Car-body and heavy-fabrication plants need a floor-standing six-axis industrial robot arm to carry spot-welding guns and large grippers between stations. The work is too heavy and too constant for people, and the stations are too far apart for a smaller arm. The arm runs three shifts among weld spatter, dust and water spray.

If power fails it must hold its load in any pose, and one person must then be able to free a single axis by hand. A separate controller cabinet supplies six 400 V motor outputs, 24 V and a serial link. Compressed air and 24 V must reach a changeable tool through the plant's standard conduit.

We expect to build 1,500 a year. The maker is an ordinary machinery builder with machining, sheet-metal, welding and assembly shops. Its suppliers cover plastics, rubber, electronics, forgings, castings, extrusions, springs, gears, heat treatment, bearings and drives.

| Need | Target or limit |
|---|---|
| Payload | 185 kg, centre of mass up to 300 mm in front of the tool flange |
| Reach to wrist centre | 2.85 m |
| Swing about the vertical | at least ±150° |
| Speed | arm axes 80°/s, wrist axes 100°/s, or more |
| Repeatability at the flange | 0.1 mm |
| Life | 40,000 h |
| Mass, ready to run | at most 1,600 kg |
| Sealing | IP67 for drives, oil and electronics |
| Floor fixing | eight M24 bolts on an 800 mm circle, in pairs 15° apart |
| Tool flange | ISO 9409-1, 160 mm circle, M12 |
| Tool conduit | 46 mm outside diameter |
| Works cost | US$30,000 |

The designer's answer:

## What the load does to each joint

The worst pose is the arm stretched level, with the load 300 mm in front of the flange. I split the reach into 320 mm from the swing axis to the shoulder, a 1,125 mm lower arm, and a forearm of 1,395.5 mm set 200 mm above the elbow.

- **Shoulder:** the payload gives 185 × 9.81 × 3.03 m = 5.5 kN m. The arm's own weight brings this to an estimated 14 kN m.
- **Elbow:** the payload gives 185 × 9.81 × 1.91 m = 3.5 kN m, or an estimated 5.3 kN m with the forearm.
- **Roll and bend:** 185 × 9.81 × 0.5 m = 0.91 kN m, plus the hand's own weight.
- **Swing:** no weight to hold, but an estimated 4,100 kg m² to start and stop.

A kilogram at the wrist centre costs the shoulder 9.81 × 2.53 = 25 N m. Wrist mass therefore matters more than base mass.

## Four choices that set the layout

| Question | Chosen | Rejected, and why |
|---|---|---|
| Who carries the 14 kN m? | Spring balancer behind the shoulder | Drive alone: twice the 7 kN m reducer. Counterweight: 6.5 kN m at 0.8 m needs 830 kg, which takes the robot past 2,000 kg |
| How is the lower arm held? | From one side, on the reducer's own bearings | Fork with a second bearing: one more casting wall and a bore to align. The price is tilting load on the reducer's bearings: 28 kN × 0.213 m = 6 kN m from the balancer, and most of the swing's peak torque when the arm is stretched. Their supplier must still confirm it |
| What turns the forearm? | Three spur-gear stages beside it | Hollow precision reducer: less backlash, but a further costly bought unit that still needs a gear to reach its motor. The cost aim decides |
| What are the links made of? | Cast ductile-iron boxes | Welded plate: long weld runs and stress relief, 1,500 times a year. Aluminium arms: under half the stiffness for the same wall |

## Torque available against torque needed

Every motor has a resolver and a spring-applied brake. Five axes use cycloidal reducers. Rated torque is 0.8 × motor × ratio, capped by the reducer; for the spur train the factor is 0.94. Peak is 2.5 times rated.

| Axis | Motor × ratio | Rated / peak, N m | Needed, N m | Speed |
|---|---|---|---|---|
| 1 swing | 30 × 181.6 | 4,359 / 10,898 | acceleration only | 100°/s |
| 2 shoulder | 38 × 236 | 7,000 / 17,500 | 7,400 | 90°/s |
| 3 elbow | 30 × 219 | 4,900 / 12,250 | 5,300 | 90°/s |
| 4 roll | 17 × 78.0 | 1,246 / 3,115 | 910, plus the hand | 170°/s |
| 5 bend | 17 × 133 | 1,400 / 3,500 | 910, plus the hand | 120°/s |
| 6 turn | 7.5 × 101 | 606 / 1,515 | 545, if the load sits 300 mm off axis | 190°/s |

The fastest motor is the shoulder's: 15 rpm × 236 = 3,540 rpm, of 4,000 allowed. At peak torque the swing reaches full speed in about 0.7 s.

## A balancer that pulls harder as the arm leans

Three nested springs act through a rod on a 240 mm crank of the lower arm. Together they give 62 N/mm. With the arm upright they are 203 mm compressed and pull 12.6 kN. At 85° lean they are 447 mm compressed and pull 27.7 kN at a 236 mm lever, which is 6.5 kN m.

The outer spring's wire then sees 8 × 12,950 × 246 / (π × 22³) × 1.13 = 860 MPa. This calls for quenched and tempered 54SiCr6, shot peened and preset.

The barrel rocks on a single 100 mm trunnion, which leaves its other side free. The price is 28 kN × 0.197 m = 5.5 kN m at the pin's joint. The frame arm that carries it is therefore a closed box.

## Walls where the links are opened

The lower arm is a 10 mm box. Up to 200 mm above the shoulder it is open for the screws and cables, so its wall there is 18 mm. I estimate 178 MPa when the swing stops at peak torque, against a yield of 320. Over 40,000 h of stops fatigue governs, and a cast skin bears much less: the stress range has to be checked, and the wall thickened if need be. This is still to be tested.

The forearm turns on two preloaded taper roller bearings. At the front one, 5,300 N m on 324 cm³ gives 16 MPa, so strength does not set the size. The front seal's lip slides at π × 0.19 m × 170/360 = 0.28 m/s. For 40,000 h its track is hardened and ground.

## Pieces at 1,500 a year

| Pieces | Material | Process and what it asks |
|---|---|---|
| Base, frame, lower arm, arm housing, forearm tube, extender, tilt housing, balancer housing, rod eye, stop lug | ductile iron | sand cast, milled; draft, 3 mm stock on seats |
| Fork, gear case, wrist covers | aluminium A356 | sand cast, milled; light where weight costs torque |
| Gears, pinions, lay shafts | 16MnCr5 | turned, hobbed, case hardened; room for the hob to run out; grinding of axis 4's flanks still to be added |
| Tool disc, pins, support trunnion | 42CrMo4 | turned |
| Tube shaft, cable sleeve, piston, rod guide, eccentrics | C45 | turned; the tube shaft's seal track hardened and ground |
| Pull rod | hardened shaft steel | sawn, tapped |
| Springs | spring steel | coiled, ends ground |
| Brackets, lids, connector box, rail, pointers | S235 or galvanised DX51D | laser cut, some bent |
| Posts, tool bar, foot pads; guide tube | S235; 6061-T6 | sawn |
| Dampers; gaskets | NBR | moulded; die cut |
| Motor adapter; bell mouth | 6061-T6; acetal | turned |
| Two circuit boards | FR4 | assembled |

Motors, reducers, bearings, seals, tool changer, conduit parts, connectors and batteries are bought.

## Stops and hand release

A 40 mm pin under the frame meets a cast stop 1° past the ±170° swing. Rubber dampers catch axes 2, 3 and 5 at 3° past their ranges. Six guarded buttons release one brake each. Sling the arm first: a freed axis can drop, as it can without its motor.

## Cables through turning joints

The harness lies in a loose 1.31 m loop in the base, so ±170° twists it by only 130° per metre. It rises with the 46 mm conduit through a 95 mm sleeve on the swing axis. It then crosses the outer hubs of shoulder and elbow, and enters the hollow forearm through a way of at least 68 mm. The conduit runs outside the arm, where it can be changed without opening a gearbox.

The measuring board and its battery sit in a gasketed pocket of the frame. The battery has a hatch of its own.

## Order of assembly and service

1. Screw gearbox 1 into the frame and the base to it, on a stand that leaves the screws reachable from below. Then anchor the base.
2. Fit motor 1, gearbox 2, motor 2 and the lower arm.
3. Close the balancer in a press. A jack through its lid drives the rod out until the eye is pinned.
4. Build the upper arm and the wrist on benches, then join them to the robot.
5. Fit cables, covers, measured oil and tool.

Motors 1 to 4 come off from outside. Pointers and drilled marks restore the turn counts after a battery loss.

## Check against the brief

| Target | Verdict |
|---|---|
| 185 kg, 300 mm out | Missed for continuous holding: axis 2 is about 6% and axis 3 about 9% over rating, both well under peak. At the flange itself both are estimated within rating, but by 3% at most, which weighed links must confirm. Before release both axes need larger reducers with higher ratios, as the motors now give only 0.8 × 38 × 236 = 7,174 and 0.8 × 30 × 219 = 5,256 N m. Their supplier must still name units for at least 7,400 and 5,300 N m, with ratios of at least 244 and 221, and at most the 266 that 4,000 rpm allows at 90°/s. The elbow's must also sit further out, or it would cut into the seat of the forearm's front bearing. How far, and what that changes in the lower arm's hub and the cables behind it, has to be worked out from the unit's size |
| Reach 2.85 m | Met: 320 + 1,120.7 + 1,409.8 = 2,850.5 mm at the 85° lean limit. The extender's length is set by this: 3 mm less would end at 2,847.5 mm |
| Swing ±150° | Met: ±170° |
| Speeds | Met: at least 90°/s against 80 and 120°/s against 100, though at full torque only for strokes of about a second |
| Repeatability 0.1 mm | To be tested. Axis 4 has 1.4 arc minutes of backlash, or 0.08 mm at the bent flange, before any distortion from hardening. With 0.02 mm left for five axes, its flanks must be ground and all six errors summed |
| 40,000 h | To be tested, springs first. Their range of 470 MPa has to be set against the wire's fatigue limit, and the reducers' life worked out from the buyer's cycle |
| 1,600 kg | Met: 1,383 kg specified, 1,440 estimated with oil. The larger reducers may add at most 160 kg to today's 152 |
| IP67 | To be tested. The connector box and cable ways drain, and hold only jacketed cable and sealed plugs. Weld spatter is still to be tried on the open cable braid, which may need shields |
| Floor, flange, conduit | Met: eight M24 on 800 mm, pairs 15° apart; ISO 9409-1-160 with M12; 46 mm clamps |
| Cabinet, air and 24 V | Met: 28 of the power socket's 30 poles serve motors, 24 V and earth, the signal socket the serial link. Two 16 mm hoses and a cable fit the conduit's nominal 36 mm bore; only their tool ends are drawn |
| Hold on power failure, hand release | To be tested. All six motors have brakes, but their holding torque is still to be confirmed. The release buttons need 24 V, which can fail with the mains. Each robot therefore comes with a fused 24 V battery on a plug for its power socket, not modelled yet. With the cabinet switched off, it takes the place of the cabinet's plug and feeds only the buttons, at 0.67 A for a brake |
| US$30,000 | Not costed: quotes for drives and castings are needed. Cast links and spur gears on axis 4 serve it; ground flanks will add to it |

The model does not yet include the changes due before release: it still has the smaller reducers on axes 2 and 3, with the elbow's not yet moved out, and unground flanks on axis 4.

Weak spots still open:

- The springs need peening and presetting by an outside supplier.
- Heavy junctions in the frame, arm housing, balancer, fork and gear case may hold small voids, so I have the first castings sectioned or X-rayed.
- Leant back, the arm can meet its balancer when the forearm swings over. Only the controller prevents it, so its maker must confirm a safety-rated limit, or a stop be added.

design.py (build123d, millimetres) builds the pieces and their assembly, and ends with product, the parts list, where each made piece names the folder of its shop programs. Its other words: bodies: what moves as one, the first standing still; joins: how the copies of a body hold; joints: a tree, each at 0 in the pose drawn; stops: copies that meet at the end of a range; loops: pins that close a linkage; couples: gears, screws, belts and cables; springs: their two ends; cables: drawn only; order: each copy with the way it comes from, and how far; show: about six seconds of the product at work; stands: false if it is held, hung or bolted down; mounted: what a wall, door or bench holds; yearly: how many are made in a year; spec: the ratings, loads, sizes and flows of such a product; drives: what moves each axis; tools: tool points with their payload; harnesses: wires and cables with their ends, holds and runs, cut to length; fills: oil, gas, sand, potting or vacuum in a vessel, not drawn; tolerances: datums, sizes and fits that matter, by piece. Part 1 of 6:

FILE: design.py
"""Heavy six-axis industrial robot: 2.85 m reach, 185 kg payload, with its hose package and tool changer."""

import math
from collections import namedtuple
from functools import cache

from build123d import *


# ---------------------------------------------------------------- axes
# The robot faces -x. Every link is drawn with y across it and x to its rear.
SHOULDER_OUT, SHOULDER_UP = 320, 780
LOWER_ARM, ELBOW_UP, FOREARM, WRIST = 1125, 200, 1395.5, 200
LEAN, ELBOW, BEND, TURN = -59, 63, 86, -120  # axes 2, 3, 5 and 6 as they stand; plus is forward and down
RANGES = {1: (-170, 170), 2: (-65, 85), 3: (-180, 70), 4: (-300, 300), 5: (-120, 120), 6: (-360, 360)}
PAYLOAD = 185
OVERRUN = 3  # degrees past its range at which an axis meets its damper

# ---------------------------------------------------------------- shop sizes
STOCK, DRAFT = 3, 2  # machining stock and draft of the castings
PLAY, SLIP = 0.06, 0.03  # clearance of a pilot in its seat, and of a shank or pin that is pushed in by hand
LIGHT, SNUG, TIGHT, SHRUNK, HEAVY = 0.012, 0.02, 0.03, 0.05, 0.09  # interference of a small bearing (k5), a large one, a press fit, a wheel put on hot, the wrist's trunnion
GASKET, GASKET_GAP = 1.5, 1.25  # as cut, and squeezed by a sixth
LEAD = 1  # lead-in chamfer
PITCH = {4: 0.7, 5: 0.8, 6: 1, 8: 1.25, 10: 1.5, 12: 1.75, 16: 2, 20: 1.5, 24: 3}  # M20 is the oil plugs' fine thread
CORE_HOLE = {4: 3.3, 5: 4.2, 6: 5, 8: 6.8, 10: 8.5, 12: 10.2, 16: 14, 20: 18.5, 24: 21}
CLEAR_HOLE = {4: 4.5, 5: 5.5, 6: 6.6, 8: 9, 10: 11, 12: 13.5, 16: 17.5, 24: 25}
HEAD = {4: (7, 3), 5: (8.5, 4), 6: (10, 5), 8: (13, 6), 10: (16, 8), 12: (18, 10), 16: (24, 14), 24: (36, 19)}  # ISO 4762: across, key
TOOLING_HOLE = 9  # the castings are screwed to their fixtures through these
DOWEL, DOWEL_LONG, DOWEL_HOLE = 10, 20, 12  # the dowels of axis 4, half in each flange, and the depth of their holes
CASE_DOWEL, CASE_DOWEL_ZONES = 8, (0.055, 0.045)  # the gear case's dowels, and the position of their holes in housing and case, both reamed through the bushes of one jig

# ---------------------------------------------------------------- servo motors and reducers
Motor = namedtuple("Motor", "size length spigot circle screw shaft socket plugs_at plug torque kw kg")
MOTOR_L = Motor(180, 275, 150, 215, 12, 45, 28, 255, 20, 38, 6, 31)  # axis 2
MOTOR_M = Motor(165, 245, 130, 190, 12, 45, 28, 226, 20, 30, 5, 24)  # axes 1 and 3
MOTOR_S = Motor(130, 235, 110, 145, 8, 30, 16, None, 16, 17, 3.5, 14)  # axes 4 and 5, sockets in the end
MOTOR_XS = Motor(100, 190, 80, 115, 8, 25, 14, 72, 16, 7.5, 2, 7)  # axis 6
SPIGOT, NOSE, SOCKET_DEPTH, CORD = 8, 25, 24, 2.5  # of every motor: spigot, shaft end, its socket for the pinion, O-ring
OVERLOAD = 2.5  # peak over stall torque. The kilowatts are what a motor gives without end; a stroke at full torque and speed lasts a second
PLUG_PITCH, PLUG_IN, PLUG_OUT, SIGNAL_PLUG = 26, 6, 18, 12  # the plugs screw in with fine threads

# The flange lies from and to that far behind the output face
Reducer = namedtuple("Reducer", "length body flange flange_from flange_to case carrier out bore ratio torque kg")
REDUCER_1 = Reducer(125, 400, 480, 65, 90, (444, 24, 12), 340, (260, 12, 16), 130, 37, 4900, 92)
REDUCER_2 = Reducer(150, 400, 470, 52, 80, (436, 32, 12), 330, (220, 18, 16), 0, 236, 7000, 102)
REDUCER_3 = Reducer(115, 290, 350, 58, 82, (324, 24, 12), 235, (180, 12, 16), 0, 219, 4900, 50)
REDUCER_5 = Reducer(70, 190, 236, 50, 70, (214, 18, 10), 150, (124, 6, 16), 0, 57, 1400, 14)
REDUCER_6 = Reducer(70, 160, 200, 14, 30, (182, 16, 8), 125, (80, 12, 8), 0, 101, 700, 10)
CARRIER_OUT, PILOT = 8, 5  # the carrier stands out of its case, and enters the next link
RING_PINS, PLANET = 30, 9
MOTOR_6_BACK = 103  # reducer 6 carries its motor, that far behind its output face

Gear = namedtuple("Gear", "module teeth thinned", defaults=[0.1])  # thinned: what its teeth give to the backlash. All
PINION_1, CENTRE_GEAR = Gear(3, 22), Gear(3, 108)
# No reducer follows the gears of axis 4, so they run close: 1.4 minutes of arc at the forearm, 0.08 at the bent flange.
# Such flanks are ground after hardening; here they stay as hobbed
PINION_4, WHEEL_A, PINION_A, WHEEL_B = (Gear(module, count, 0.025) for module, count in ((1.5, 17), (1.5, 84), (2, 17), (2, 60)))
PINION_B, GEAR_4 = Gear(3, 17, 0.01), Gear(3, 76, 0.01)
ECCENTRIC_WALL, THROW = 6, 0.15  # shaft B runs in two eccentric bushes, which are pressed in with retaining compound at the angle that sets its mesh with gear 4
PINION_5, IDLER, WHEEL_5 = Gear(2, 24), Gear(2, 105), Gear(2, 56)

# ---------------------------------------------------------------- base
FOOT_X, FOOT_Y, FOOT_FROM, FOOT_HIGH = 365, 355, 190, 40
FOOT_PAD, FOOT_PAD_HIGH = 165.1, 63.5  # the four blocks on top of the pedestal
ANCHOR_CIRCLE, ANCHOR_ANGLES, ANCHOR_HOLE = 800, (37.5, 52.5), 30
BASE_TOP, BASE_CEILING = 225, 190  # the two faces of the plate under reducer 1
BASE_DRUM = [(338, 6), (333, 168, 20), (240, 172, 25), (203, 200, 20), (198, 233)]  # radius, height, rounding
BASE_ROOM = [(326, 0), (321, 156, 14), (232, 160, 20), (190, 187, 15)]
PAD_RADIUS, PAD_STEP, PAD_TOP = 276, 15, 180
STOP_RADIUS, STOP_PIN, STOP_BOTTOM, STOP_TOP, STOP_SEAT, NOSE_TOP = 285, 40, 216, 266, 370, 400
STOP_OVERRUN = 1  # degrees past its range at which axis 1 meets its cast stop
STOP_WIDE = round(2 * STOP_RADIUS * math.sin(math.radians(180 - RANGES[1][1] - STOP_OVERRUN)) - STOP_PIN)
SPOUT_X, SPOUT_WIDE, SPOUT_HIGH = 352, 380, 212
BOX_SHEET, BOX_BOTTOM, BOX_TOP, BOX_FLARE, BOX_WIDE, BOX_END, LID_PLAY = 2.66, 22, 205, 75, 480, 550, 0.1
SLEEVE, SLEEVE_BORE, SLEEVE_TRACK, SLEEVE_TOP, SLEEVE_FLANGE, SLEEVE_COLLAR, SLEEVE_CORD = 110, 95.25, (388, 414), 426, 146, 6, 3
SOCKET_IN, BASE_BRIDGE, DRAIN_WELL, GLAND = 22, (325, 0, 100), -62, 50
BOTTOM_PLATE, BOTTOM_SHEET, BOTTOM_CIRCLE, RIB_FOOT = 644, 1.9, 626, 12  # the harness's loop lies on this plate

# ---------------------------------------------------------------- frame
RING_Z = BASE_TOP + REDUCER_1.flange_to
DOME_TOP, SUMP_TOP, SUMP = 418, 396, 350
DOME = [(241, RING_Z - STOCK), (240, 346, 6), (222, 352, 8), (200, DOME_TOP, 22)]
MOTOR_1_ANGLE, MOTOR_1_Z, GEARS_1 = -55, 445, (364, 390)
PINION_1_FLOOR = [(205, 350), (250, 350), (250, 358), (213, 358)]  # radius about axis 1, height: the oil wall under the pinion, where it overhangs the ring
DRAIN_1_ANGLE = -90  # midway between two screws of reducer 1
CHEEK_IN, CHEEK_OUT, CHEEK_RING, MOTOR_2_Y, ARM_Y = -50, -132, -178, -195, 30
CHEEK = [(-320, 780, 283), (-335, 450, 92), (-170, 400, 60), (-100, 560, -12)]  # x, z, radius
BOARD_BOX = [(-400, 565, 40), (-392, 430, 60), (-335, 372, 60), (-190, 385, 70), (-122, 480, 70), (-122, 600, 25), (-165, 625, 25), (-315, 622, 40)]
BOARD_FLOOR, BOARD_MOUTH, BOARD_COVER, BOARD_WAY, GROMMET = -140, -225, 4.76, (-119, -182, 530), 50
GROMMET_SEAT, POTTING, POCKET_BUNDLE = 15, 36, 21.4
HATCH, HATCH_AT, HATCH_WAY, HATCH_SCREWS, HATCH_SHEET = (120, 64), (-290, 429), (90, 52), (106, 48), 2.66  # over the battery
CHEEK_RIB = [(-586, 770, 8), (-550, 650, 9), (-500, 572, 11), (-408, 476, 13)]
BRAKE_BOARD, BRAKE_BOARD_AT, BUTTON_PITCH = (118, 64), (-317, -205, 497), 19
MEASURING_BOARD, MEASURING_BOARD_AT = (84, 120), (-205, -152, 500)
# The cradle is a closed box: the balancer's 28 kN load it to 90 MPa and turn its eye 1 mm aside. y, x from and to, z from and to
CRADLE = [(50, 70, 215, 322, 412), (170, 80, 305, 322, 416), (270, 145, 380, 326, 448), (345, 200, 425, 350, 510), (420, 230, 425, 395, 560)]
CRADLE_ROOM = [(118, 188, 246, 352, 396), (180, 152, 288, 346, 398), (270, 169, 356, 348, 425), (345, 224, 401, 372, 482), (400, 256, 388, 410, 508), (470, 272, 368, 430, 510)]
CRADLE_DRAIN, CRADLE_HEAD, CRADLE_KNEE = (245, 218), 108, (322, 490, 112)  # the drain is a print of its core
TRUNNION, CRADLE_IN, CRADLE_OUT = (380, 165, 650), 368, 446
HOSE_PLATE, HOSE_PLATE_THICK, HOSE_PLATE_Y, HOSE_AT = (-70, 80, 760, 840), 6.35, -140, (22, 800)  # carries the conduit's clamp over axis 1
BUFFER = (-420, -347, 458, 514, 106)  # carries the dampers of axis 2: x from and to, z from and to, y

# ---------------------------------------------------------------- balancer
CRANK, CRANK_ANGLE = 240, -14  # the eye's pin on the lower arm
BARREL, BARREL_WALL, BARREL_NOSE, BARREL_FLOOR, BARREL_END, BARREL_FLATS = 300, 10, -378, -351, 115, 332
# The trunnion's eight screws clamp with 480 kN; its joint would open at 12,000 N m, and sees 5,500
TRUNNION_PIN, TRUNNION_BOSS, TRUNNION_CIRCLE, TRUNNION_FACE, TRUNNION_DEEP, TRUNNION_WEB, TRUNNION_CAP = 100, 160, 66, 197, 12, 443, 204
ROD, ROD_FROM, ROD_TO, GUIDE, GUIDE_BOSS_END, GUIDE_END = 50.8, 81, 555, 70, -325, -215
LID, LID_CAP, TRUNNION_COVER, PISTON, PISTON_THICK, PISTON_SEAT = 15.88, 6.35, 9.53, 270, 30, 569
EYE_ACROSS, EYE_FACES, EYE_PIN, EYE_PIN_FROM, EYE_PIN_TO = 108, (22, -18), 40, 93, 186
EYE_BEARING, TRUNNION_BEARING, ROD_BUSH = (40, 80, 28), (100, 150, 68), (ROD, 55.56, 50.8)
CIRCLIP, CIRCLIP_GROOVE, CIRCLIP_SLOT = 2.5, 83.5, 2.65  # DIN 472 80 x 2.5
Spring = namedtuple("Spring", "wire outer coils free hand")
# 62 N/mm together: 12 kN with the arm upright, 28 kN and 6,500 N m at full lean. The coils' inner side then sees 860 MPa, and a range of 470 over the whole stroke.
# They are 203 long at full lean, 171 with the damper crushed, and 165 when solid. They must be shot peened and preset; the coiler does neither
SPRINGS = OUTER_SPRING, MIDDLE_SPRING, INNER_SPRING = Spring(22, 268, 5.5, 650, "right"), Spring(18, 212, 7, 650, "left"), Spring(14, 164, 9.5, 650, "right")
SPRING_GRADE = "54SiCr6, 1700 MPa"
SPRING_STEP = 6  # each spring stands in a recess of the floor and round a pilot of the piston, that much ahead of the next larger

# ---------------------------------------------------------------- lower arm
ARM_PARTING, ARM_WALL = 150, 10
ARM_KNEE, ARM_ROOT_WALL = 200, 18  # up to that height the box is open to the shoulder's mouth and has this wall, which runs out at the next row
# height, front, rear, inner face, outer face
ARM_ROWS = [(-50, -160, 160, 35, 230), (60, -228, 148, 35, 235), (ARM_KNEE, -270, 70, 35, 235), (480, -250, 92, 80, 265), (655, -226, 116, 136, 290), (950, -180, 148, 136, 300), (1125, -152, 150, 136, 297)]
HUB_2, HUB_2_OUT, HUB_2_WEB, HUB_2_MOUTH = 364, 238, 58, 286
HUB_3, HUB_3_OUT, HUB_3_WEB, HUB_3_MOUTH, ELBOW_Y = 324, 303, 228, 230, 200
WINDOW_AT, WINDOW, WINDOW_BOSSES = (-48, 554), 66, (150, 134)
ARM_BRIDGE = (0, 165, WINDOW_AT[1])  # the harness is tied to it through the window
DAMPER, DAMPER_HIGH, DAMPER_TALL, DAMPER_WEB, DAMPER_BUSH, BUSH_HIGH = 52, 18, 36, 3, 9, 3.2
DAMPER_BACKING = 22  # the wall under a damper
HUB_BAR, HUB_BAR_HOLES, HUB_BAR_OFF = 320, (150, 126), 37.5  # ties the harness on axes 2 and 3

# ---------------------------------------------------------------- arm housing and forearm
HOUSING_FRONT, HOUSING_REAR, HOUSING_TUBE, HOUSING_COLLAR = -142, 270, 248, 272
DISC, DISC_OUT, MOTOR_3_Y = 358, -22, -50
GEAR_CASE = [(62, 215, 30), (-48, 215, 30), (-290, 80, 30), (-290, -128, 30), (-130, -150, 40), (75, -150, 40), (132, -75, 60), (132, 70, 60)]  # y, z, rounding
GEAR_CASE_SCREWS = [(42, 192), (-38, 192), (-185, 116), (-268, -30), (-266, -106), (-140, -128), (78, -112), (86, 112)]
GEAR_CASE_FRONT, GEAR_CASE_FLOOR, GEAR_CASE_BACK = 249, 350, 358
MOTOR_4_X, MOTOR_4_AT, MOTOR_4_PAD, MOTOR_4_WAY, SHAFT_B_ANGLE = 235, (-205, -45), 162, 96, 153.5
FRONT_BEARING, FRONT_BEARING_X, REAR_BEARING, REAR_BEARING_X = (160, 220, 38), -120, (130, 180, 32), 268
SHAFT_FRONT, SHAFT_JOINT, GEAR_4_WEB, GEAR_4_END, TUBE_WAY = -150, 136, 222, 382, 68  # in two pieces for the lathe
BEARING_204, BEARING_205 = (20, 47, 14), (25, 52, 15)
SHIM = 1  # chosen at assembly to preload the two taper roller bearings
HUB, HUB_TAIL, HUB_END, HUB_BORE, LAY_BEARING_X = 126, 125, 119, 108, 352
END_FLOAT = 0.5  # of each lay shaft between the ribs of its two roller bearings
LAY_SEAT_X = LAY_BEARING_X + END_FLOAT
FRONT_TRACK, FRONT_TRACK_END, REAR_TRACK_END, SEAL_CONE = 190, -129, 362, 7  # outside each track a cone leads its seal on, as DIN 3760 asks
FRONT_SEAT, FRONT_SEAT_LONG, FRONT_SEAT_LIMITS = FRONT_BEARING[0] + TIGHT, 40, (0.015, 0.033)  # ground to m5, over the bearing's bore
TRACK_RA, SEAT_RA = 0.4, 0.8  # the front seal's track is hardened, and plunge ground without lead
TRACK_SLOPE = 3.5  # behind that track, at 45 degrees, as a square step would crack in the quench
UNDERCUT, UNDERCUT_DEEP, UNDERCUT_ROUND, UNDERCUT_SLOPE = 4, 0.4, 1.2, 15  # DIN 509 E, for the grinding wheel at the front bearing's shoulder
STAGES = (272, 286), (289, 309), (312, 346)  # the three meshes of axis 4 along x
RIB_X, RIB_BORE, RIB_THICK = -515, 114, 12  # inside the extender
TUBE, TUBE_FRONT, EXTENDER, TUBE_WALL = 196, -470, 182, 9
FLANGE, FLANGE_THICK, FLANGE_CIRCLE, FLANGE_PILOT = 250, 26, 220, 186
FLANGE_BLEND = 48
HOUSING_WEB = [(-50, -136, -84, -118), (-120, -146, -96, -74), (-200, -166, -120, -34), (-262, -158, -128, -20)]  # z, x from and to, y
# The stop lug of axis 3 lies behind the forearm and meets both dampers of the lower arm. Its horn: x, y from and to, z from and to.
LUG, LUG_BAND, LUG_ARC, LUG_CIRCLE, LUG_SCREWS, LUG_DOWELS = 80, (109, 132), 68, 243, (22, 35, 48, 61), 8
LUG_HORN = [(-186, 124, 218, -60, 60), (-235, 130, 214, -66, 52), (-305, 172, 208, -76, 24), (-440, 174, 206, -96, -34), (-514, 163, 218, -108, -68)]
POST, POST_FOOT, POSTS_X, POSTS_Y = 25.4, 140, (30, 195), 38

# ---------------------------------------------------------------- wrist
WRIST_REAR, NEAR_FACE, NEAR_IN, FAR_IN, FAR_FACE, THROAT = 460, -135, -106, 108, 164, 165
NEAR_CHEEK = [(0, 0, 115), (330, 0, 115)]  # x, z, radius
FAR_CHEEK = [(0, 0, 142), (296, 0, 127)]
NEAR_COVER = [(0, 0, 330, 114), (14, 0, 329, 113), (31, 1, 318, 102), (46, 5, 293, 82), (55, 10, 272, 64)]  # height, centres, radius
FAR_COVER = [(0, 1), (20, 2), (33, 12), (42, 40)]  # height, inset
COVER_WALL = 6
NEAR_SCREWS = [(-100, 0), (150, 100), (150, -100), (412, 56), (412, -56)]
FAR_SCREWS = [(-130, 0), (-45, 122), (-45, -122), (105, 124), (105, -124), (240, 119), (240, -119), (397, 46), (397, -46)]
THROAT_HOLES, CHEEK_HOLES = [(y, z) for y in (-55, 55) for z in (-30, 30)], 150  # for the fixture, and plugged afterwards
LEAD_BRIDGE = (205, NEAR_FACE + 10.5, 0)  # the leads of motor 6 are tied to it
TILT_Y, TILT_NEAR, TILT_FRONT, TILT_REAR, TILT = 84, -103, -145, 132, 208
TILT_STOP, TAIL_RIBS = 129, (-36, -12, 12, 36)  # how far out the tilt housing meets the dampers of axis 5; angles of the ribs over motor 6
GEARS_5, MOTOR_5_Y, ADAPTER, ADAPTER_THICK = (167, 181), 130, 210, 20
SUPPORT_BEARING, SUPPORT_Y, IDLER_SEAT, IDLER_WASHER, WHEEL_WASHER = (70, 110, 20), -113, 24, 4, 3
# Tool disc: ISO 9409-1-160-11-M12
DISC_ACROSS, DISC_THICK, DISC_CIRCLE, DISC_RECESS, DISC_RECESS_DEEP, DISC_DOWEL = 200, 24, 160, 100, 8, 12
DISC_HUB, DISC_HUB_BACK, DISC_WELL, DISC_WELL_DEEP = 140, 29, 95, 16.5  # its screws' heads lie in a well under the recess

# ---------------------------------------------------------------- hose package and tool
RAIL_FROM, RAIL_TO, RAIL_TOP, RAIL_WIDE, RAIL_HIGH, RAIL_SHEET = -480, 305, 254, 124, 32, 3.04
HOSE, GUIDE_TUBE, GUIDE_Z, GUIDE_FROM, GUIDE_TO, GUIDE_CLAMPS = 46, 88.9, 308, -520, 125, (-455, 85)
CHANGER_PLATE, CHANGER_BODY, CHANGER_HIGH = 34, 135, 122
BAR, BAR_DOWN, BAR_FROM, BAR_END, CLAMP_AT, CLAMP_DOWN, BALL, BALL_TILT = 31.75, 56, 30, 510, 440, 190, 92, 22
BRACKET_SHEET, BRACKET_WIDE, CANTILEVER_WIDE, BRACKET_PITCH, GUARD_SHEET = 4.76, 24, 40, 26, 1.9
GUIDE_SCREWS_X = (-215, 20)

# ---------------------------------------------------------------- zero marks, by which the turn counts are set
POINTER_SHEET, POINTER_WIDE, POINTER_PITCH, POINTER_FOOT, LONG_POINTER, SHORT_POINTER = 1.9, 44, 20, 8, 88, 56
MARK, MARK_DEEP, MARK_ANGLES = 4, 1.5, {1: 110, 2: 100, 6: 150}  # a drilled spot


# ================================================================ places
X, Y, Z = Vector(1, 0, 0), Vector(0, 1, 0), Vector(0, 0, 1)


def on(at, along, across=None):
    """A place at that point, with its z along that way."""
    along = Vector(along).normalized()
    across = Vector(across) if across is not None else (Y if abs(along.X) > 0.9 else X)
    return Plane(tuple(at), x_dir=(across - along * across.dot(along)).normalized(), z_dir=along).location


def polar(radius, angle):
    return radius * math.cos(math.radians(angle)), radius * math.sin(math.radians(angle))


def around(place, across, count, first=0.0):
    """Places on a bolt circle."""
    return [place * Pos(*polar(across / 2, first + 360 * k / count)) for k in range(count)]


def up(height):
    return Pos(0, 0, height)


FLIP = Rot(180, 0, 0)


def point(place, *at):
    return tuple(round(v, 3) for v in (place * Pos(*at)).position)


def way(place, *along):
    return tuple(round(v, 6) for v in ((place * Pos(*along)).position - place.position).normalized())


def apart(a, b):
    """Centre distance of two gears."""
    return a.module * (a.teeth + b.teeth) / 2


def meshed(gear, turned, at, other, other_at):
    """How far the other gear is turned to mesh with this one."""
    toward = math.degrees(math.atan2(other_at[1] - at[1], other_at[0] - at[0]))
    return toward + 180 + (180 + (toward - turned) * gear.teeth) / other.teeth


WORLD = Location()
STAND = up(FOOT_PAD_HIGH)  # base and frame are drawn from the soles of the feet
AXIS_2 = Pos(-SHOULDER_OUT, 0, SHOULDER_UP)
LOWER = STAND * AXIS_2 * Rot(0, -LEAN, 0)
UPPER = LOWER * Pos(0, 0, LOWER_ARM) * Rot(0, -ELBOW, 0) * Pos(0, 0, ELBOW_UP)
FORK = UPPER * Pos(-FOREARM, 0, 0)
HAND = FORK * Rot(0, -BEND, 0)
TOOL = HAND * on((-WRIST, 0, 0), -X, Z) * Rot(0, 0, TURN)


def eye_distance(lean):
    """From the balancer's trunnion to its eye, with axis 2 at that angle."""
    x, z = polar(CRANK, CRANK_ANGLE + lean)
    return math.hypot(TRUNNION[0] + SHOULDER_OUT - x, TRUNNION[2] - SHOULDER_UP - z)


EAR = (polar(CRANK, CRANK_ANGLE)[0], TRUNNION[1], polar(CRANK, CRANK_ANGLE)[1])
EYE = eye_distance(LEAN)
BALANCER = STAND * Pos(*TRUNNION) * Rot(0, -math.degrees(math.asin((FOOT_PAD_HIGH + TRUNNION[2] - (LOWER * Pos(*EAR)).position.Z) / EYE)), 0)
PULL_ROD = BALANCER * Pos(-EYE, 0, 0)
SPRING_FITTED = round(PISTON_SEAT - EYE - BARREL_FLOOR, 2)

# Reducers stand with z from the output face to the motor, motors with z along their shaft, each in the link that holds it.
AT_REDUCER_1 = up(BASE_TOP)
AT_REDUCER_2 = on((-SHOULDER_OUT, ARM_Y, SHOULDER_UP), -Y)
AT_REDUCER_3 = on((0, ELBOW_Y, -ELBOW_UP), -Y)
AT_REDUCER_5 = on((0, TILT_Y, 0), Y, -X)
AT_REDUCER_6 = on((TILT_FRONT - REDUCER_6.flange_to, 0, 0), X)
MOTOR_1_AT = polar(apart(PINION_1, CENTRE_GEAR), MOTOR_1_ANGLE)
IDLER_X = apart(WHEEL_5, IDLER)
MOTOR_5_X = IDLER_X + apart(IDLER, PINION_5)
AT_MOTOR_1 = on((*MOTOR_1_AT, MOTOR_1_Z), -Z, (*polar(1, MOTOR_1_ANGLE - 90), 0))
AT_MOTOR_2 = on((-SHOULDER_OUT, MOTOR_2_Y, SHOULDER_UP), Y, -Z)
AT_MOTOR_3 = on((0, MOTOR_3_Y, -ELBOW_UP), Y, -X)
AT_MOTOR_4 = on((MOTOR_4_X, *MOTOR_4_AT), X, -Z)
AT_MOTOR_5 = on((MOTOR_5_X, MOTOR_5_Y, 0), Y)
AT_MOTOR_6 = AT_REDUCER_6 * on((0, 0, MOTOR_6_BACK), -Z, -X)

SHAFT_B_AT = polar(apart(GEAR_4, PINION_B), SHAFT_B_ANGLE)
ECCENTRIC_AT = tuple(at + off for at, off in zip(SHAFT_B_AT, polar(THROW, SHAFT_B_ANGLE + 90)))


def shaft_a_at():
    """Shaft A lies where it meshes with both shaft B and the motor."""
    span, to_b, to_motor = math.dist(SHAFT_B_AT, MOTOR_4_AT), apart(PINION_A, WHEEL_B), apart(PINION_4, WHEEL_A)
    toward = math.degrees(math.atan2(MOTOR_4_AT[1] - SHAFT_B_AT[1], MOTOR_4_AT[0] - SHAFT_B_AT[0]))
    y, z = polar(to_b, toward - math.degrees(math.acos((to_b**2 + span**2 - to_motor**2) / (2 * to_b * span))))
    return SHAFT_B_AT[0] + y, SHAFT_B_AT[1] + z


SHAFT_A_AT = shaft_a_at()
SHAFT_B_TURNED = meshed(GEAR_4, 0, (0, 0), PINION_B, SHAFT_B_AT)
SHAFT_A_TURNED = meshed(WHEEL_B, SHAFT_B_TURNED, SHAFT_B_AT, PINION_A, SHAFT_A_AT)
IDLER_TURNED = meshed(WHEEL_5, 0, (0, 0), IDLER, (IDLER_X, 0))
ALONG_X, ALONG_Y = on((0, 0, 0), X), on((0, 0, 0), Y)  # round pieces whose z is their link's x or y
AT_SHAFT_A = on((0, *SHAFT_A_AT), X) * Rot(0, 0, SHAFT_A_TURNED)
AT_SHAFT_B = on((0, *SHAFT_B_AT), X) * Rot(0, 0, SHAFT_B_TURNED)
AT_ECCENTRICS = on((0, *ECCENTRIC_AT), X) * Rot(0, 0, SHAFT_B_ANGLE - 90)
AT_PINION_1 = Pos(*MOTOR_1_AT, 0) * Rot(0, 0, meshed(CENTRE_GEAR, 0, (0, 0), PINION_1, MOTOR_1_AT))
AT_PINION_4 = on((0, *MOTOR_4_AT), X) * Rot(0, 0, meshed(WHEEL_A, SHAFT_A_TURNED, SHAFT_A_AT, PINION_4, MOTOR_4_AT))
AT_IDLER = on((IDLER_X, 0, 0), Y) * Rot(0, 0, IDLER_TURNED)
AT_PINION_5 = on((MOTOR_5_X, 0, 0), Y) * Rot(0, 0, meshed(IDLER, IDLER_TURNED, (IDLER_X, 0), PINION_5, (MOTOR_5_X, 0)))
AT_TRUNNION, AT_EAR = on((TRUNNION[0], 0, TRUNNION[2]), Y), on((EAR[0], 0, EAR[2]), Y)
AT_TOOL_DISC = on((-WRIST, 0, 0), -X, Z) * Rot(0, 0, TURN)


# ================================================================ shapes
def rounded(corners):
    """A polygon (x, y, radius) as the circles that round it; a hollow corner's radius comes out negative."""
    points = [Vector(*c[:2]) for c in corners]
    sense = math.copysign(1, sum(a.cross(b).Z for a, b in zip(points, points[1:] + points[:1])))
    circles = []
    for k, corner in enumerate(corners):
        back, ahead = (points[k - 1] - points[k]).normalized(), (points[(k + 1) % len(points)] - points[k]).normalized()
        radius = corner[2] if len(corner) > 2 else 0
        centre = points[k] + (back + ahead).normalized() * radius / math.sin(math.radians(back.get_angle(ahead) / 2))
        circles.append((centre.X, centre.Y, math.copysign(radius, sense * ahead.cross(back).Z)))
    return circles if sense > 0 else circles[::-1]


def outline(circles, inset=0.0):
    """The face inside a belt that runs anticlockwise round circles (x, y, radius)."""
    circles = [(Vector(x, y), r - inset) for x, y, r in circles]
    runs = []
    for (a, ra), (b, rb) in zip(circles, circles[1:] + circles[:1]):
        normal = (b - a).normalized().rotate(Axis.Z, -math.degrees(math.acos((ra - rb) / (b - a).length)))
        runs.append((a + normal * ra, b + normal * rb))
    edges = []
    for (before, start), (end, after) in zip(runs[-1:] + runs, runs):
        if (end - start).length > 1e-6:
            edges.append(Edge.make_tangent_arc(start, start - before, end))
        edges.append(Edge.make_line(end, after))
    return Face(Wire(edges))


def oblong(x0, x1, y0, y1, radius):
    return rounded([(x0, y0, radius), (x1, y0, radius), (x1, y1, radius), (x0, y1, radius)])


def across_y(y):
    """The plane at that y, drawn on with x and z; it faces -y."""
    return Plane.XZ.offset(-y)


def slab(plane, circles, height, edge=0.0, draft=DRAFT, inset=0.0):
    """A drafted extrusion with its far edge rounded."""
    face = outline(circles, inset) if len(circles) > 1 else Face(Wire.make_circle(circles[0][2] - inset, Plane(circles[0][:2])))
    face = plane * (face if height > 0 else -face)
    solid = Solid.extrude_taper(face, plane.z_dir * height, draft) if draft else Solid.extrude(face, plane.z_dir * height)
    return solid.fillet(edge, solid.faces().sort_by(Axis(plane.origin, plane.z_dir * height))[-1].edges()) if edge else solid


def lofted(sections, ruled=False):
    return Solid.make_loft([face.outer_wire() for face in sections], ruled)


def revolved(corners, place=WORLD):
    """A solid about the place's z from a section of corners (radius, height, rounding)."""
    return place * Solid.revolve(Plane.XZ * outline(rounded(corners)), 360, Axis.Z)


def filled(profile):
    """A profile from end to end, closed along the axis."""
    return [(0, profile[0][1]), *profile, (0, profile[-1][1])]


def rod(across, start, end, place=WORLD):
    return place * Solid.make_cylinder(across / 2, end - start, Plane.XY.offset(start))


def block(x0, x1, y0, y1, z0, z1):
    return Solid.make_box(x1 - x0, y1 - y0, z1 - z0, Plane((x0, y0, z0)))


def boss(place, across, start, end, edge=2.0):
    return place * slab(Plane.XY.offset(start), [(0, 0, across / 2)], end - start, edge)


def stepped(start, *steps, lead=0.5, bore=False):
    """A turned face from (diameter, to) steps, as (radius, z) points with a chamfer on each edge. A third size is the length of a cone down to that step."""
    points, sign = [], -1 if bore else 1
    for k, (across, end, *cone) in enumerate(steps):
        low = k == 0 or sign * (across - steps[k - 1][0]) > 2.5 * lead
        high = k == len(steps) - 1 or sign * (across - steps[k + 1][0]) > 2.5 * lead and len(steps[k + 1]) == 2
        r = across / 2
        points += [(r - sign * lead, start), (r, start + lead)] if low else [(r, start + sum(cone))]
        points += [(r, end - lead), (r - sign * lead, end)] if high else [(r, end)]
        start = end
    return points


Turned = namedtuple("Turned", "outside inside", defaults=[None])


def section(shape):
    """The half section of a turned piece, to be revolved about z."""
    return Plane.XZ * outline(rounded(shape.outside + shape.inside[::-1] if shape.inside else filled(shape.outside)))


def undercut(r, shoulder):
    """The relief in the corner where a ground seat starts from its shoulder toward +z."""
    floor, end = r - UNDERCUT_DEEP, shoulder + UNDERCUT
    return [(floor, shoulder, UNDERCUT_ROUND), (floor, end - UNDERCUT_DEEP / math.tan(math.radians(UNDERCUT_SLOPE))), (r, end)]


def relieved(shape, corner):
    """A turned piece with an undercut in this corner of its outside."""
    k = shape.outside.index(corner)
    return shape._replace(outside=[*shape.outside[:k], *undercut(*corner), *shape.outside[k + 1:]])


def teeth(gear, start, end):
    """What the hob takes from a blank: involute gaps of 20 degrees, with a tooth on +x."""
    pitch, pressure = gear.module * gear.teeth / 2, math.radians(20)
    base, root, tip = pitch * math.cos(pressure), pitch - 1.25 * gear.module, pitch + gear.module + 0.05

    def half(radius):
        angle = math.acos(min(base / radius, 1))
        return math.degrees((math.pi * gear.module / 2 - gear.thinned) / (2 * pitch) + math.tan(pressure) - pressure - math.tan(angle) + angle)

    foot, edges, step = max(base, root), [], 360 / gear.teeth
    for k in range(gear.teeth):
        for side in (-1, 1):
            flank = [Vector(*polar(r, k * step + side * half(r))) for r in (foot + share * (tip - foot) for share in (0, 0.1, 0.3, 0.65, 1))]
            edges += [Edge.make_three_point_arc(*flank[:3]), Edge.make_three_point_arc(*flank[2:])]
            if foot > root:
                edges.append(Edge.make_line(polar(root, k * step + side * half(foot)), flank[0]))
        edges.append(Edge.make_line(polar(tip, k * step - half(tip)), polar(tip, k * step + half(tip))))
        edges.append(Edge.make_line(polar(root, k * step + half(foot)), polar(root, (k + 1) * step - half(foot))))
    return Solid.extrude(up(start) * Face(Wire.make_circle(tip + 2), [Wire(edges)]), Z * (end - start))


def tip(gear):
    return gear.module * (gear.teeth + 2)


# ================================================================ machined features
# Each stands at its mouth, with z pointing out of the metal.
Seat = namedtuple("Seat", "place across deep inner over lead", defaults=[0, 0, 2 * STOCK, 0])  # milled round; inner: a spigot is left
Flat = namedtuple("Flat", "place long wide over", defaults=[2 * STOCK])  # a milled face
Drilled = namedtuple("Drilled", "place across deep thread tapped reamed", defaults=[0, 0, False])
Bolts = namedtuple("Bolts", "link places size length grip")  # places: under the heads; grip: from there to the thread
FLAT_CORNER = 9.525  # the end mill's radius


def cutter(cut):
    if isinstance(cut, Flat):
        return cut.place * slab(Plane.XY, oblong(-cut.long / 2, cut.long / 2, -cut.wide / 2, cut.wide / 2, FLAT_CORNER), cut.over, draft=0)
    r = cut.across / 2
    if isinstance(cut, Drilled):
        mouth = [(cut.thread / 2, 1), (cut.thread / 2, -cut.tapped), (r, -cut.tapped)] if cut.thread else [(r, 1)]
        return revolved([(0, 1), *mouth, (r, -cut.deep), (0, -cut.deep - r * math.tan(math.radians(31)))], cut.place)
    if cut.inner:
        inner = cut.inner / 2
        wall = [(inner - cut.lead, cut.over), (inner - cut.lead, 0), (inner, -cut.lead)] if cut.lead else [(inner, cut.over)]
        return revolved([*wall, (inner, -cut.deep), (r, -cut.deep), (r, cut.over)], cut.place)
    wall = [(r, -cut.lead), (r + cut.lead, 0), (r + cut.lead, cut.over)] if cut.lead else [(r, cut.over)]
    return revolved(filled([(r, -cut.deep), *wall]), cut.place)


def machined(cuts):
    """The cutters of these features, to be subtracted."""
    return [cutter(cut) for cut in cuts]


def bore(place, across, deep):
    """A bearing's or pilot's seat, with its lead-in."""
    return Seat(place, across, deep, lead=LEAD)


def bearing_seat(place, size):
    """A blind seat whose shoulder clears the inner ring."""
    return [bore(place, size[1] - SNUG, size[2]), Seat(place * up(-size[2]), size[1] - 7, 1, over=1)]


def eccentric_across(size):
    return size[1] + 2 * ECCENTRIC_WALL


def eccentric_seat(place, size):
    """The same for a bearing in its eccentric bush."""
    return [bore(place, eccentric_across(size) - SNUG, size[2]), bearing_seat(place, size)[1]]


def dowel_holes(places, into=WORLD, play=0):
    """In the piece that lies under these places. A dowel is pressed into one piece, and has play in the other."""
    return [Drilled(into.inverse() * place, DOWEL + play, DOWEL_HOLE, reamed=True) for place in places]


def turned_over(places):
    return [place * FLIP for place in places]


def mark(place):
    return Drilled(place, MARK, MARK_DEEP)


def tapped(place, size, deep):
    return Drilled(place, CORE_HOLE[size], deep + 3 * PITCH[size], size, deep)


def threads(bolts, into=WORLD, through=0, spare=2):
    """The tapped holes that these screws go into, in a piece that stands at into. spare: turns beyond the screw's end."""
    deep = (through or bolts.length - bolts.grip) + spare * PITCH[bolts.size]
    return [tapped(into.inverse() * place * up(-bolts.grip), bolts.size, deep) for place in bolts.places]


def clearances(bolts, into=WORLD):
    return [Drilled(into.inverse() * place, CLEAR_HOLE[bolts.size], bolts.grip + 1) for place in bolts.places]


def from_behind(bolts, into=WORLD):
    """Clearance holes that are drilled from the joint's face."""
    return [Drilled(into.inverse() * place * up(-bolts.grip) * FLIP, CLEAR_HOLE[bolts.size], bolts.grip + 1) for place in bolts.places]


def counterbores(bolts, over, into=WORLD):
    return [Seat(into.inverse() * place, HEAD[bolts.size][0] + 3, over=over) for place in bolts.places]


def clinch_holes(bolts, into, thick):
    return [Drilled(into.inverse() * place * up(-bolts.grip), bolts.size + 1.4, thick + 1) for place in bolts.places]


def tooling(place, thick):
    """A hole through, drilled from both sides if it is deep."""
    if thick < 9 * TOOLING_HOLE:
        return [Drilled(place, TOOLING_HOLE, thick + 2)]
    return [Drilled(end, TOOLING_HOLE, thick / 2 + 2) for end in (place, place * up(-thick) * FLIP)]


def motor_seat(place, motor, way_across, way_deep, rim=15, over=2 * STOCK):
    """Face, spigot recess and the way for the pinion."""
    mouth = place * FLIP
    return [Flat(mouth, motor.size + 2 * rim, motor.size + 2 * rim, over), bore(mouth, motor.spigot + PLAY, SPIGOT + 1), Seat(mouth * up(-SPIGOT - 1), way_across, way_deep - SPIGOT - 1, over=1)]


# ================================================================ sheet metal
Sheet = namedtuple("Sheet", "thick legs angles")  # straight lengths, and the bends between them, all at a radius of one thickness
K_FACTOR = 0.38


def leg_starts(sheet):
    """Where each leg starts along the flat."""
    starts = [0.0]
    for leg, angle in zip(sheet.legs, sheet.angles):
        starts.append(starts[-1] + leg + math.radians(abs(angle)) * sheet.thick * (1 + K_FACTOR))
    return starts


def between(flat, start, end):
    return (flat & outline(oblong(start, end, -1000, 1000, 0))).face()


def folded(sheet, flat):
    """The flat, which lies along x, bent to shape."""
    place, solids, t = WORLD, [], sheet.thick
    for start, leg, angle in zip(leg_starts(sheet), sheet.legs, [*sheet.angles, 0]):
        solids.append(place * Pos(-start, 0, 0) * Solid.extrude(between(flat, start, start + leg), Z * t))
        if angle:
            zone = between(flat, start + leg + 0.1, start + leg + 0.2).bounding_box()
            end = Plane.YZ.offset(leg) * outline(oblong(zone.min.Y, zone.max.Y, 0, t, 0))
            hinge = Pos(leg, 0, 2 * t if angle > 0 else -t)
            solids.append(place * Solid.revolve(end, abs(angle), Axis(hinge.position, -Y if angle > 0 else Y)))
            place = place * hinge * Rot(0, -angle, 0) * up(-hinge.position.Z)
    return solids[0].fuse(*solids[1:]).clean()


# ================================================================ screws and fittings, each in its link
def case_bolts(link, place, reducer, length, from_output=True):
    across, count, size = reducer.case
    face = place * up(reducer.flange_from) * FLIP if from_output else place * up(reducer.flange_to)
    return Bolts(link, around(face, across, count, 180 / count), size, length, reducer.flange_to - reducer.flange_from)


def output_bolts(link, place, reducer, length, grip):
    across, count, size = reducer.out
    return Bolts(link, around(place * up(-grip) * FLIP, across, count, 180 / count), size, length, grip)


def motor_flange(motor):
    return round(motor.size / 10)


def motor_bolts(link, place, motor, length):
    return Bolts(link, around(place * up(-motor_flange(motor)) * FLIP, motor.circle, 4, 45), motor.screw, length, motor_flange(motor))


def arm_row(height):
    """The lower arm's front, rear, inner and outer face at that height."""
    a, b = next(pair for pair in zip(ARM_ROWS, ARM_ROWS[1:]) if pair[1][0] >= height)
    return [u + (v - u) * (height - a[0]) / (b[0] - a[0]) for u, v in zip(a[1:], b[1:])]


def arm_flank(height, y, side):
    """A place on the lower arm's front (-1) or rear (1) face."""
    x, next_x = (arm_row(h)[side > 0] for h in (height, height + 1))
    slope = math.tan(math.radians(DRAFT))
    return on((x - side * slope * (y - ARM_PARTING), y, height), (side, slope, -side * (next_x - x)), Y)


def arm_face(x, height, outer=False):
    """A place on the lower arm's inner or outer face, with its x along the arm."""
    y, next_y = (arm_row(h)[2 + outer] for h in (height, height + 1))
    return on((x, y, height), Vector(0, 1, y - next_y) * (1 if outer else -1), Z)


def met(damper, angle, high):
    """The face of a damper on the lower arm, as the arm housing sees it with axis 3 at that angle."""
    return (up(LOWER_ARM) * Rot(0, -angle, 0) * up(ELBOW_UP)).inverse() * damper * up(high)


def pointer_bolts(link, feet):
    return Bolts(link, [foot * Pos(0, side * POINTER_PITCH / 2, POINTER_SHEET) for foot in feet for side in (-1, 1)], 4, 6, POINTER_SHEET)


def pointer_pad(foot):
    return foot * slab(Plane.XY, oblong(-POINTER_FOOT - 2, POINTER_FOOT + 2, -POINTER_WIDE / 2, POINTER_WIDE / 2, 4), -10, draft=0)


def clamp_bolts(link, clamps, length=20):
    return Bolts(link, [place * Pos(0, y, 8) for place in clamps for y in (-42, 42)], 8, length, 8)


def bracket_bolts(link, feet):
    return Bolts(link, [foot * Pos(x, 0, BRACKET_SHEET) for foot in feet for x in (0, BRACKET_PITCH)], 6, 16, BRACKET_SHEET)


BAR_LONG, HOLDER_FOOT, HOLDER_HIGH, HOLDER_TIE, CENTRE_FOOT, TAB = 150, 44, 66, 48, 82, 26
CENTRE_HOLDER, FRAME_BAR = on((-125, 0, DOME_TOP + 24), Z), on((-82, 100, DOME_TOP), Z, (-0.2, 1, 0))
HUB_BARS = [on((0, HUB_2_OUT, -HUB_BAR_OFF), Y, Z), on((0, HUB_3_OUT, LOWER_ARM + HUB_BAR_OFF), Y, -Z)]
FRAME_HOLDER = on((-117, -190, 570), X, Z)
HOUSING_HOLDERS = [on((-78, 30, POST_FOOT), Z, -X), on((HOUSING_REAR - 11, -110, -156), -Z, -Y)]
ARM_DAMPERS = [arm_flank(690, 190, -1), arm_flank(900, 190, 1)]
LUG_FACES = [met(ARM_DAMPERS[0], RANGES[3][1] + OVERRUN, DAMPER_HIGH), met(ARM_DAMPERS[1], RANGES[3][0] - OVERRUN, DAMPER_TALL)]
WRIST_DAMPERS = [Rot(0, -side * (RANGES[5][1] + OVERRUN), 0) * on((-TILT_STOP, 0, -side * (TILT / 2 + DAMPER_HIGH)), Z * side) for side in (1, -1)]
FRAME_DAMPERS = [on((BUFFER[0] + 30, 75, BUFFER[3]), Z), on((BUFFER[1], 75, BUFFER[2] + 29), X)]
ARM_CLAMPS = [arm_face(-70, height, outer=True) for height in (330, 720)]
AT_HOSE_PLATE = on((0, HOSE_PLATE_Y, 0), -Y)
FRAME_CLAMPS = [on((HOSE_AT[0], HOSE_PLATE_Y, HOSE_AT[1]), Y, Z), on((TRUNNION[0], 402, TRUNNION[2] + CRADLE_HEAD + 4), Z, Y)]
# Each pointer starts at its screws and points along x, at the mark on the other link
POINTERS = {
    1: Rot(0, 0, MARK_ANGLES[1]) * on((243, 0, 335), X, -Z),
    2: AXIS_2 * Rot(0, -MARK_ANGLES[2], 0) * on((CHEEK[0][2] + 2, -64, 0), X, Y),
    3: on((0, 98, -ELBOW_UP - DISC / 2 - 2), -Z, Y),
    6: Rot(MARK_ANGLES[6], 0, 0) * on((-122, TILT / 2 + 0.5, 0), Y, -X),
}
BASE_MARK, SHOULDER_MARK = Rot(0, 0, MARK_ANGLES[1]) * on((236, 0, 238), X), Rot(0, -MARK_ANGLES[2], 0) * on((CHEEK[0][2] + 3, 33, 0), -Y)
# Dowels stand on the joint, with z toward the rear.
HUB_DOWELS = around(ALONG_X * up(SHAFT_JOINT), 108, 2, 15)
TUBE_DOWEL, EXTENDER_DOWEL, WRIST_DOWEL = (ALONG_X * Pos(across / 2, 0, x) for across, x in ((164, SHAFT_FRONT), (FLANGE_CIRCLE, TUBE_FRONT), (FLANGE_CIRCLE, WRIST_REAR - FOREARM)))
LUG_DOWEL_PLACES = [ALONG_X * Pos(*polar(LUG_CIRCLE / 2, side * LUG_DOWELS), HOUSING_FRONT) for side in (-1, 1)]
FRAME_PLUGS = [*(on((-SHOULDER_OUT + x, CHEEK_RING, SHOULDER_UP + z), -Y) for x, z in (polar(168, 140), polar(168, 101))), on((*MOTOR_1_AT, 418), (*polar(1, MOTOR_1_ANGLE - 90), 0), Z) * up(88)]

FRAME_DRAINS = [on((-SHOULDER_OUT - 30, CHEEK_RING, SHOULDER_UP - 130), -Y), on((*polar(246, DRAIN_1_ANGLE), 333), (*polar(1, DRAIN_1_ANGLE), 0), Z)]
BASE_DRAIN = on((-232, 0, 206), -X)
AT_NEAR_COVER, AT_FAR_COVER, COVER_Y = Pos(0, -GASKET_GAP, 0), Pos(0, GASKET_GAP, 0), BOARD_MOUTH - GASKET_GAP - BOARD_COVER
WRIST_PLUG = on((335, FAR_FACE + FAR_COVER[-1][0] - 3, 0), Y)  # in the far cover
WRIST_FILLER = on((262, 148, 136), Z)
BELL_SCREWS = [ALONG_X * Rot(0, 0, angle) * on((HUB_END / 2, 0, GEAR_4_END - 7.5), X) for angle in (0, 120, 240)]
HOUSING_PLUGS = [on((x, DISC_OUT, z - ELBOW_UP), -Y) for x, z in (polar(122, -90), polar(122, 25))]  # drain of gearbox 3, and its filler at the oil's level
GEAR_CASE_PLUG = on((322, -150, 164), Z)
GEAR_CASE_DRAIN = on((GEAR_CASE_BACK + 8, -70, -126), X)
AT_BRAKE_BOARD, AT_MEASURING_BOARD = on(BRAKE_BOARD_AT, -Y), on(MEASURING_BOARD_AT, -Y)
BOARD_THICK, BOARD_EDGE = 1.6, 5.5
BRAKE_SOCKETS, PEG = [(34, -21.5), (48.5, -8)], 3  # two Micro-Fit headers and the holes for their pegs
PEGS = [(BRAKE_SOCKETS[0][0], BRAKE_SOCKETS[0][1] - 5.8), *((BRAKE_SOCKETS[1][0] + 5.8, BRAKE_SOCKETS[1][1] + side * 5.35) for side in (-1, 1))]
BUTTONS = [((k - 2.5) * BUTTON_PITCH, 12) for k in range(6)]
RESOLVER_SOCKETS = [(1, 2), (3, 4), (5, 6)]  # the axes that share a socket of the measuring board
AT_BATTERY, AT_HATCH = on((HATCH_AT[0], BOARD_FLOOR, HATCH_AT[1]), -Y), on((HATCH_AT[0], COVER_Y, HATCH_AT[1]), -Y)
AT_GUARD = on((BRAKE_BOARD_AT[0], COVER_Y, 462), -Y, Z)
BOARD_COVER_SCREWS = [(-384, 556), (-376, 440), (-325, 388), (-200, 400), (-138, 490), (-138, 590), (-250, 608)]
BOX_SOCKETS = [on((BOX_END, y, 112), X) for y in (-70, 90)]
EARTH_STUD, AT_GLAND = on((BOX_END, 180, 112), X), on((BOX_END, -185, 112), X)
AT_GUIDE_CLAMPS = [Pos(x, 0, RAIL_TOP) for x in GUIDE_CLAMPS]
AT_VALVES = on((-78, 0, 85), -X)


def board_holes(size):
    return [(sx * (size[0] / 2 - BOARD_EDGE), sy * (size[1] / 2 - BOARD_EDGE)) for sx in (-1, 1) for sy in (-1, 1)]


def resolver_pins(axis):
    """Nets and pins of an axis in its socket: four twisted pairs, and their screen."""
    pairs = [f"{winding}{axis}{side}" for winding in ("EXCITE", "SIN", "COS") for side in "+-"] + [f"HEAT{axis}", "0V"]
    first, screen = (1, 9) if axis % 2 else (11, 10)
    return [*((net, pin) for pin, net in enumerate(pairs, first)), ("SCREEN", screen)]


def board_posts(place, size):
    """Where a board's standoffs stand on the floor of the frame's pocket."""
    return [place * Pos(x, y, place.position.Y - BOARD_FLOOR) for x, y in board_holes(size)]


ANCHORS = [Pos(*polar(ANCHOR_CIRCLE / 2, corner + angle), FOOT_HIGH) for corner in (0, 90, 180, 270) for angle in ANCHOR_ANGLES]
BOX_NECK = SPOUT_WIDE / 2 - 5
AT_REDUCER_2_IN_ARM = on((0, ARM_Y, 0), -Y)
AT_REDUCER_3_IN_ARM = on((0, ELBOW_Y, LOWER_ARM), -Y)
WRIST_X = WRIST_REAR - FOREARM

# The socket screws are of class 12.9, and all go in with thread locker, which also seals the holes that run through into oil.
# The faces under the reducers, the gear case, the gear hub and the motor adapter take flange sealant; it is not drawn
SCREWS = {
    "Anchor bolt": Bolts(STAND, [place * up(4) for place in ANCHORS], 24, 100, FOOT_HIGH + 4),
    "Base screw": output_bolts(STAND, AT_REDUCER_1, REDUCER_1, 60, BASE_TOP - BASE_CEILING),
    "Sleeve screw": Bolts(STAND, around(up(BASE_CEILING - SLEEVE_COLLAR) * FLIP, 128, 4, 45), 6, 16, SLEEVE_COLLAR),
    "Bottom screw": Bolts(STAND, around(up(RIB_FOOT - BOTTOM_SHEET) * FLIP, BOTTOM_CIRCLE, 4, 45), 6, 12, BOTTOM_SHEET),
    "Box screw": Bolts(STAND, [on((SPOUT_X + BOX_SHEET, y, z), X) for y in (20 - BOX_NECK, BOX_NECK - 20) for z in (55, 175)], 8, 20, BOX_SHEET),
    "Box lid screw": Bolts(STAND, [on((x, side * (BOX_WIDE / 2 + LID_PLAY + BOX_SHEET), z), Y * side) for side in (-1, 1) for x in (460, 520) for z in (BOX_TOP - 14, BOX_BOTTOM + 14)], 5, 10, LID_PLAY + BOX_SHEET),
    "Socket screw": Bolts(STAND, [socket * Pos(x * half, y, 4) for socket, half in zip(BOX_SOCKETS, (65, 16)) for x in (-1, 1) for y in (-16, 16)], 4, 10, 4),
    "Earth screw": Bolts(STAND, [EARTH_STUD], 6, 20, 0),
    "Reducer 1 screw": case_bolts(STAND, AT_REDUCER_1, REDUCER_1, 45),
    "Stop pin screw": Bolts(STAND, [Pos(-STOP_RADIUS, 0, NOSE_TOP)], 12, 50, NOSE_TOP - STOP_SEAT),
    "Motor 1 screw": motor_bolts(STAND, AT_MOTOR_1, MOTOR_M, 40),
    "Reducer 2 screw": case_bolts(STAND, AT_REDUCER_2, REDUCER_2, 60),
    "Motor 2 screw": motor_bolts(STAND, AT_MOTOR_2, MOTOR_L, 40),
    "Trunnion cover screw": Bolts(STAND, around(AT_TRUNNION * up(CRADLE_OUT + TRUNNION_COVER), TRUNNION_CAP - 24, 6), 8, 25, TRUNNION_COVER),
    "Hatch screw": Bolts(STAND, [AT_HATCH * Pos(sx * HATCH_SCREWS[0] / 2, sy * HATCH_SCREWS[1] / 2, GASKET_GAP + HATCH_SHEET) for sx in (-1, 1) for sy in (-1, 1)], 4, 8, GASKET_GAP + HATCH_SHEET),
    "Hose plate screw": Bolts(STAND, [AT_HOSE_PLATE * Pos(HOSE_PLATE[0] + 14, HOSE_AT[1] + side * 25, HOSE_PLATE_THICK) for side in (-1, 1)], 8, 20, HOSE_PLATE_THICK),
    "Plate clamp screw": clamp_bolts(STAND, FRAME_CLAMPS[:1], 16),
    "Cradle clamp screw": clamp_bolts(STAND, FRAME_CLAMPS[1:]),
    "Frame pointer screw": pointer_bolts(STAND, [POINTERS[1], POINTERS[2]]),
    "Pinion 1 screw": Bolts(STAND, [AT_PINION_1 * up(GEARS_1[0]) * FLIP], 8, 100, MOTOR_1_Z - 2 - GEARS_1[0]),
    "Board screw": Bolts(STAND, [place * Pos(x, y, BOARD_THICK) for place, size in ((AT_BRAKE_BOARD, BRAKE_BOARD), (AT_MEASURING_BOARD, MEASURING_BOARD)) for x, y in board_holes(size)], 4, 8, BOARD_THICK),
    "Battery screw": Bolts(STAND, [AT_BATTERY * Pos(x, 0, 3) for x in (-36, 36)], 4, 10, 3),
    "Board cover screw": Bolts(STAND, [on((x, COVER_Y, z), -Y) for x, z in BOARD_COVER_SCREWS], 6, 16, BOARD_COVER + GASKET_GAP),
    "Guard screw": Bolts(STAND, [AT_GUARD * Pos(9, y, GUARD_SHEET) for y in (-45, 45)], 4, 6, GUARD_SHEET),
    "Frame bracket screw": bracket_bolts(STAND, [CENTRE_HOLDER, FRAME_BAR, FRAME_HOLDER]),
    "Frame damper screw": Bolts(STAND, [place * up(BUSH_HIGH) for place in FRAME_DAMPERS], 6, 16, BUSH_HIGH),
    "Shoulder screw": output_bolts(LOWER, AT_REDUCER_2_IN_ARM, REDUCER_2, 55, HUB_2_WEB - ARM_Y),
    "Elbow screw": output_bolts(LOWER, AT_REDUCER_3_IN_ARM, REDUCER_3, 50, HUB_3_WEB - ELBOW_Y),
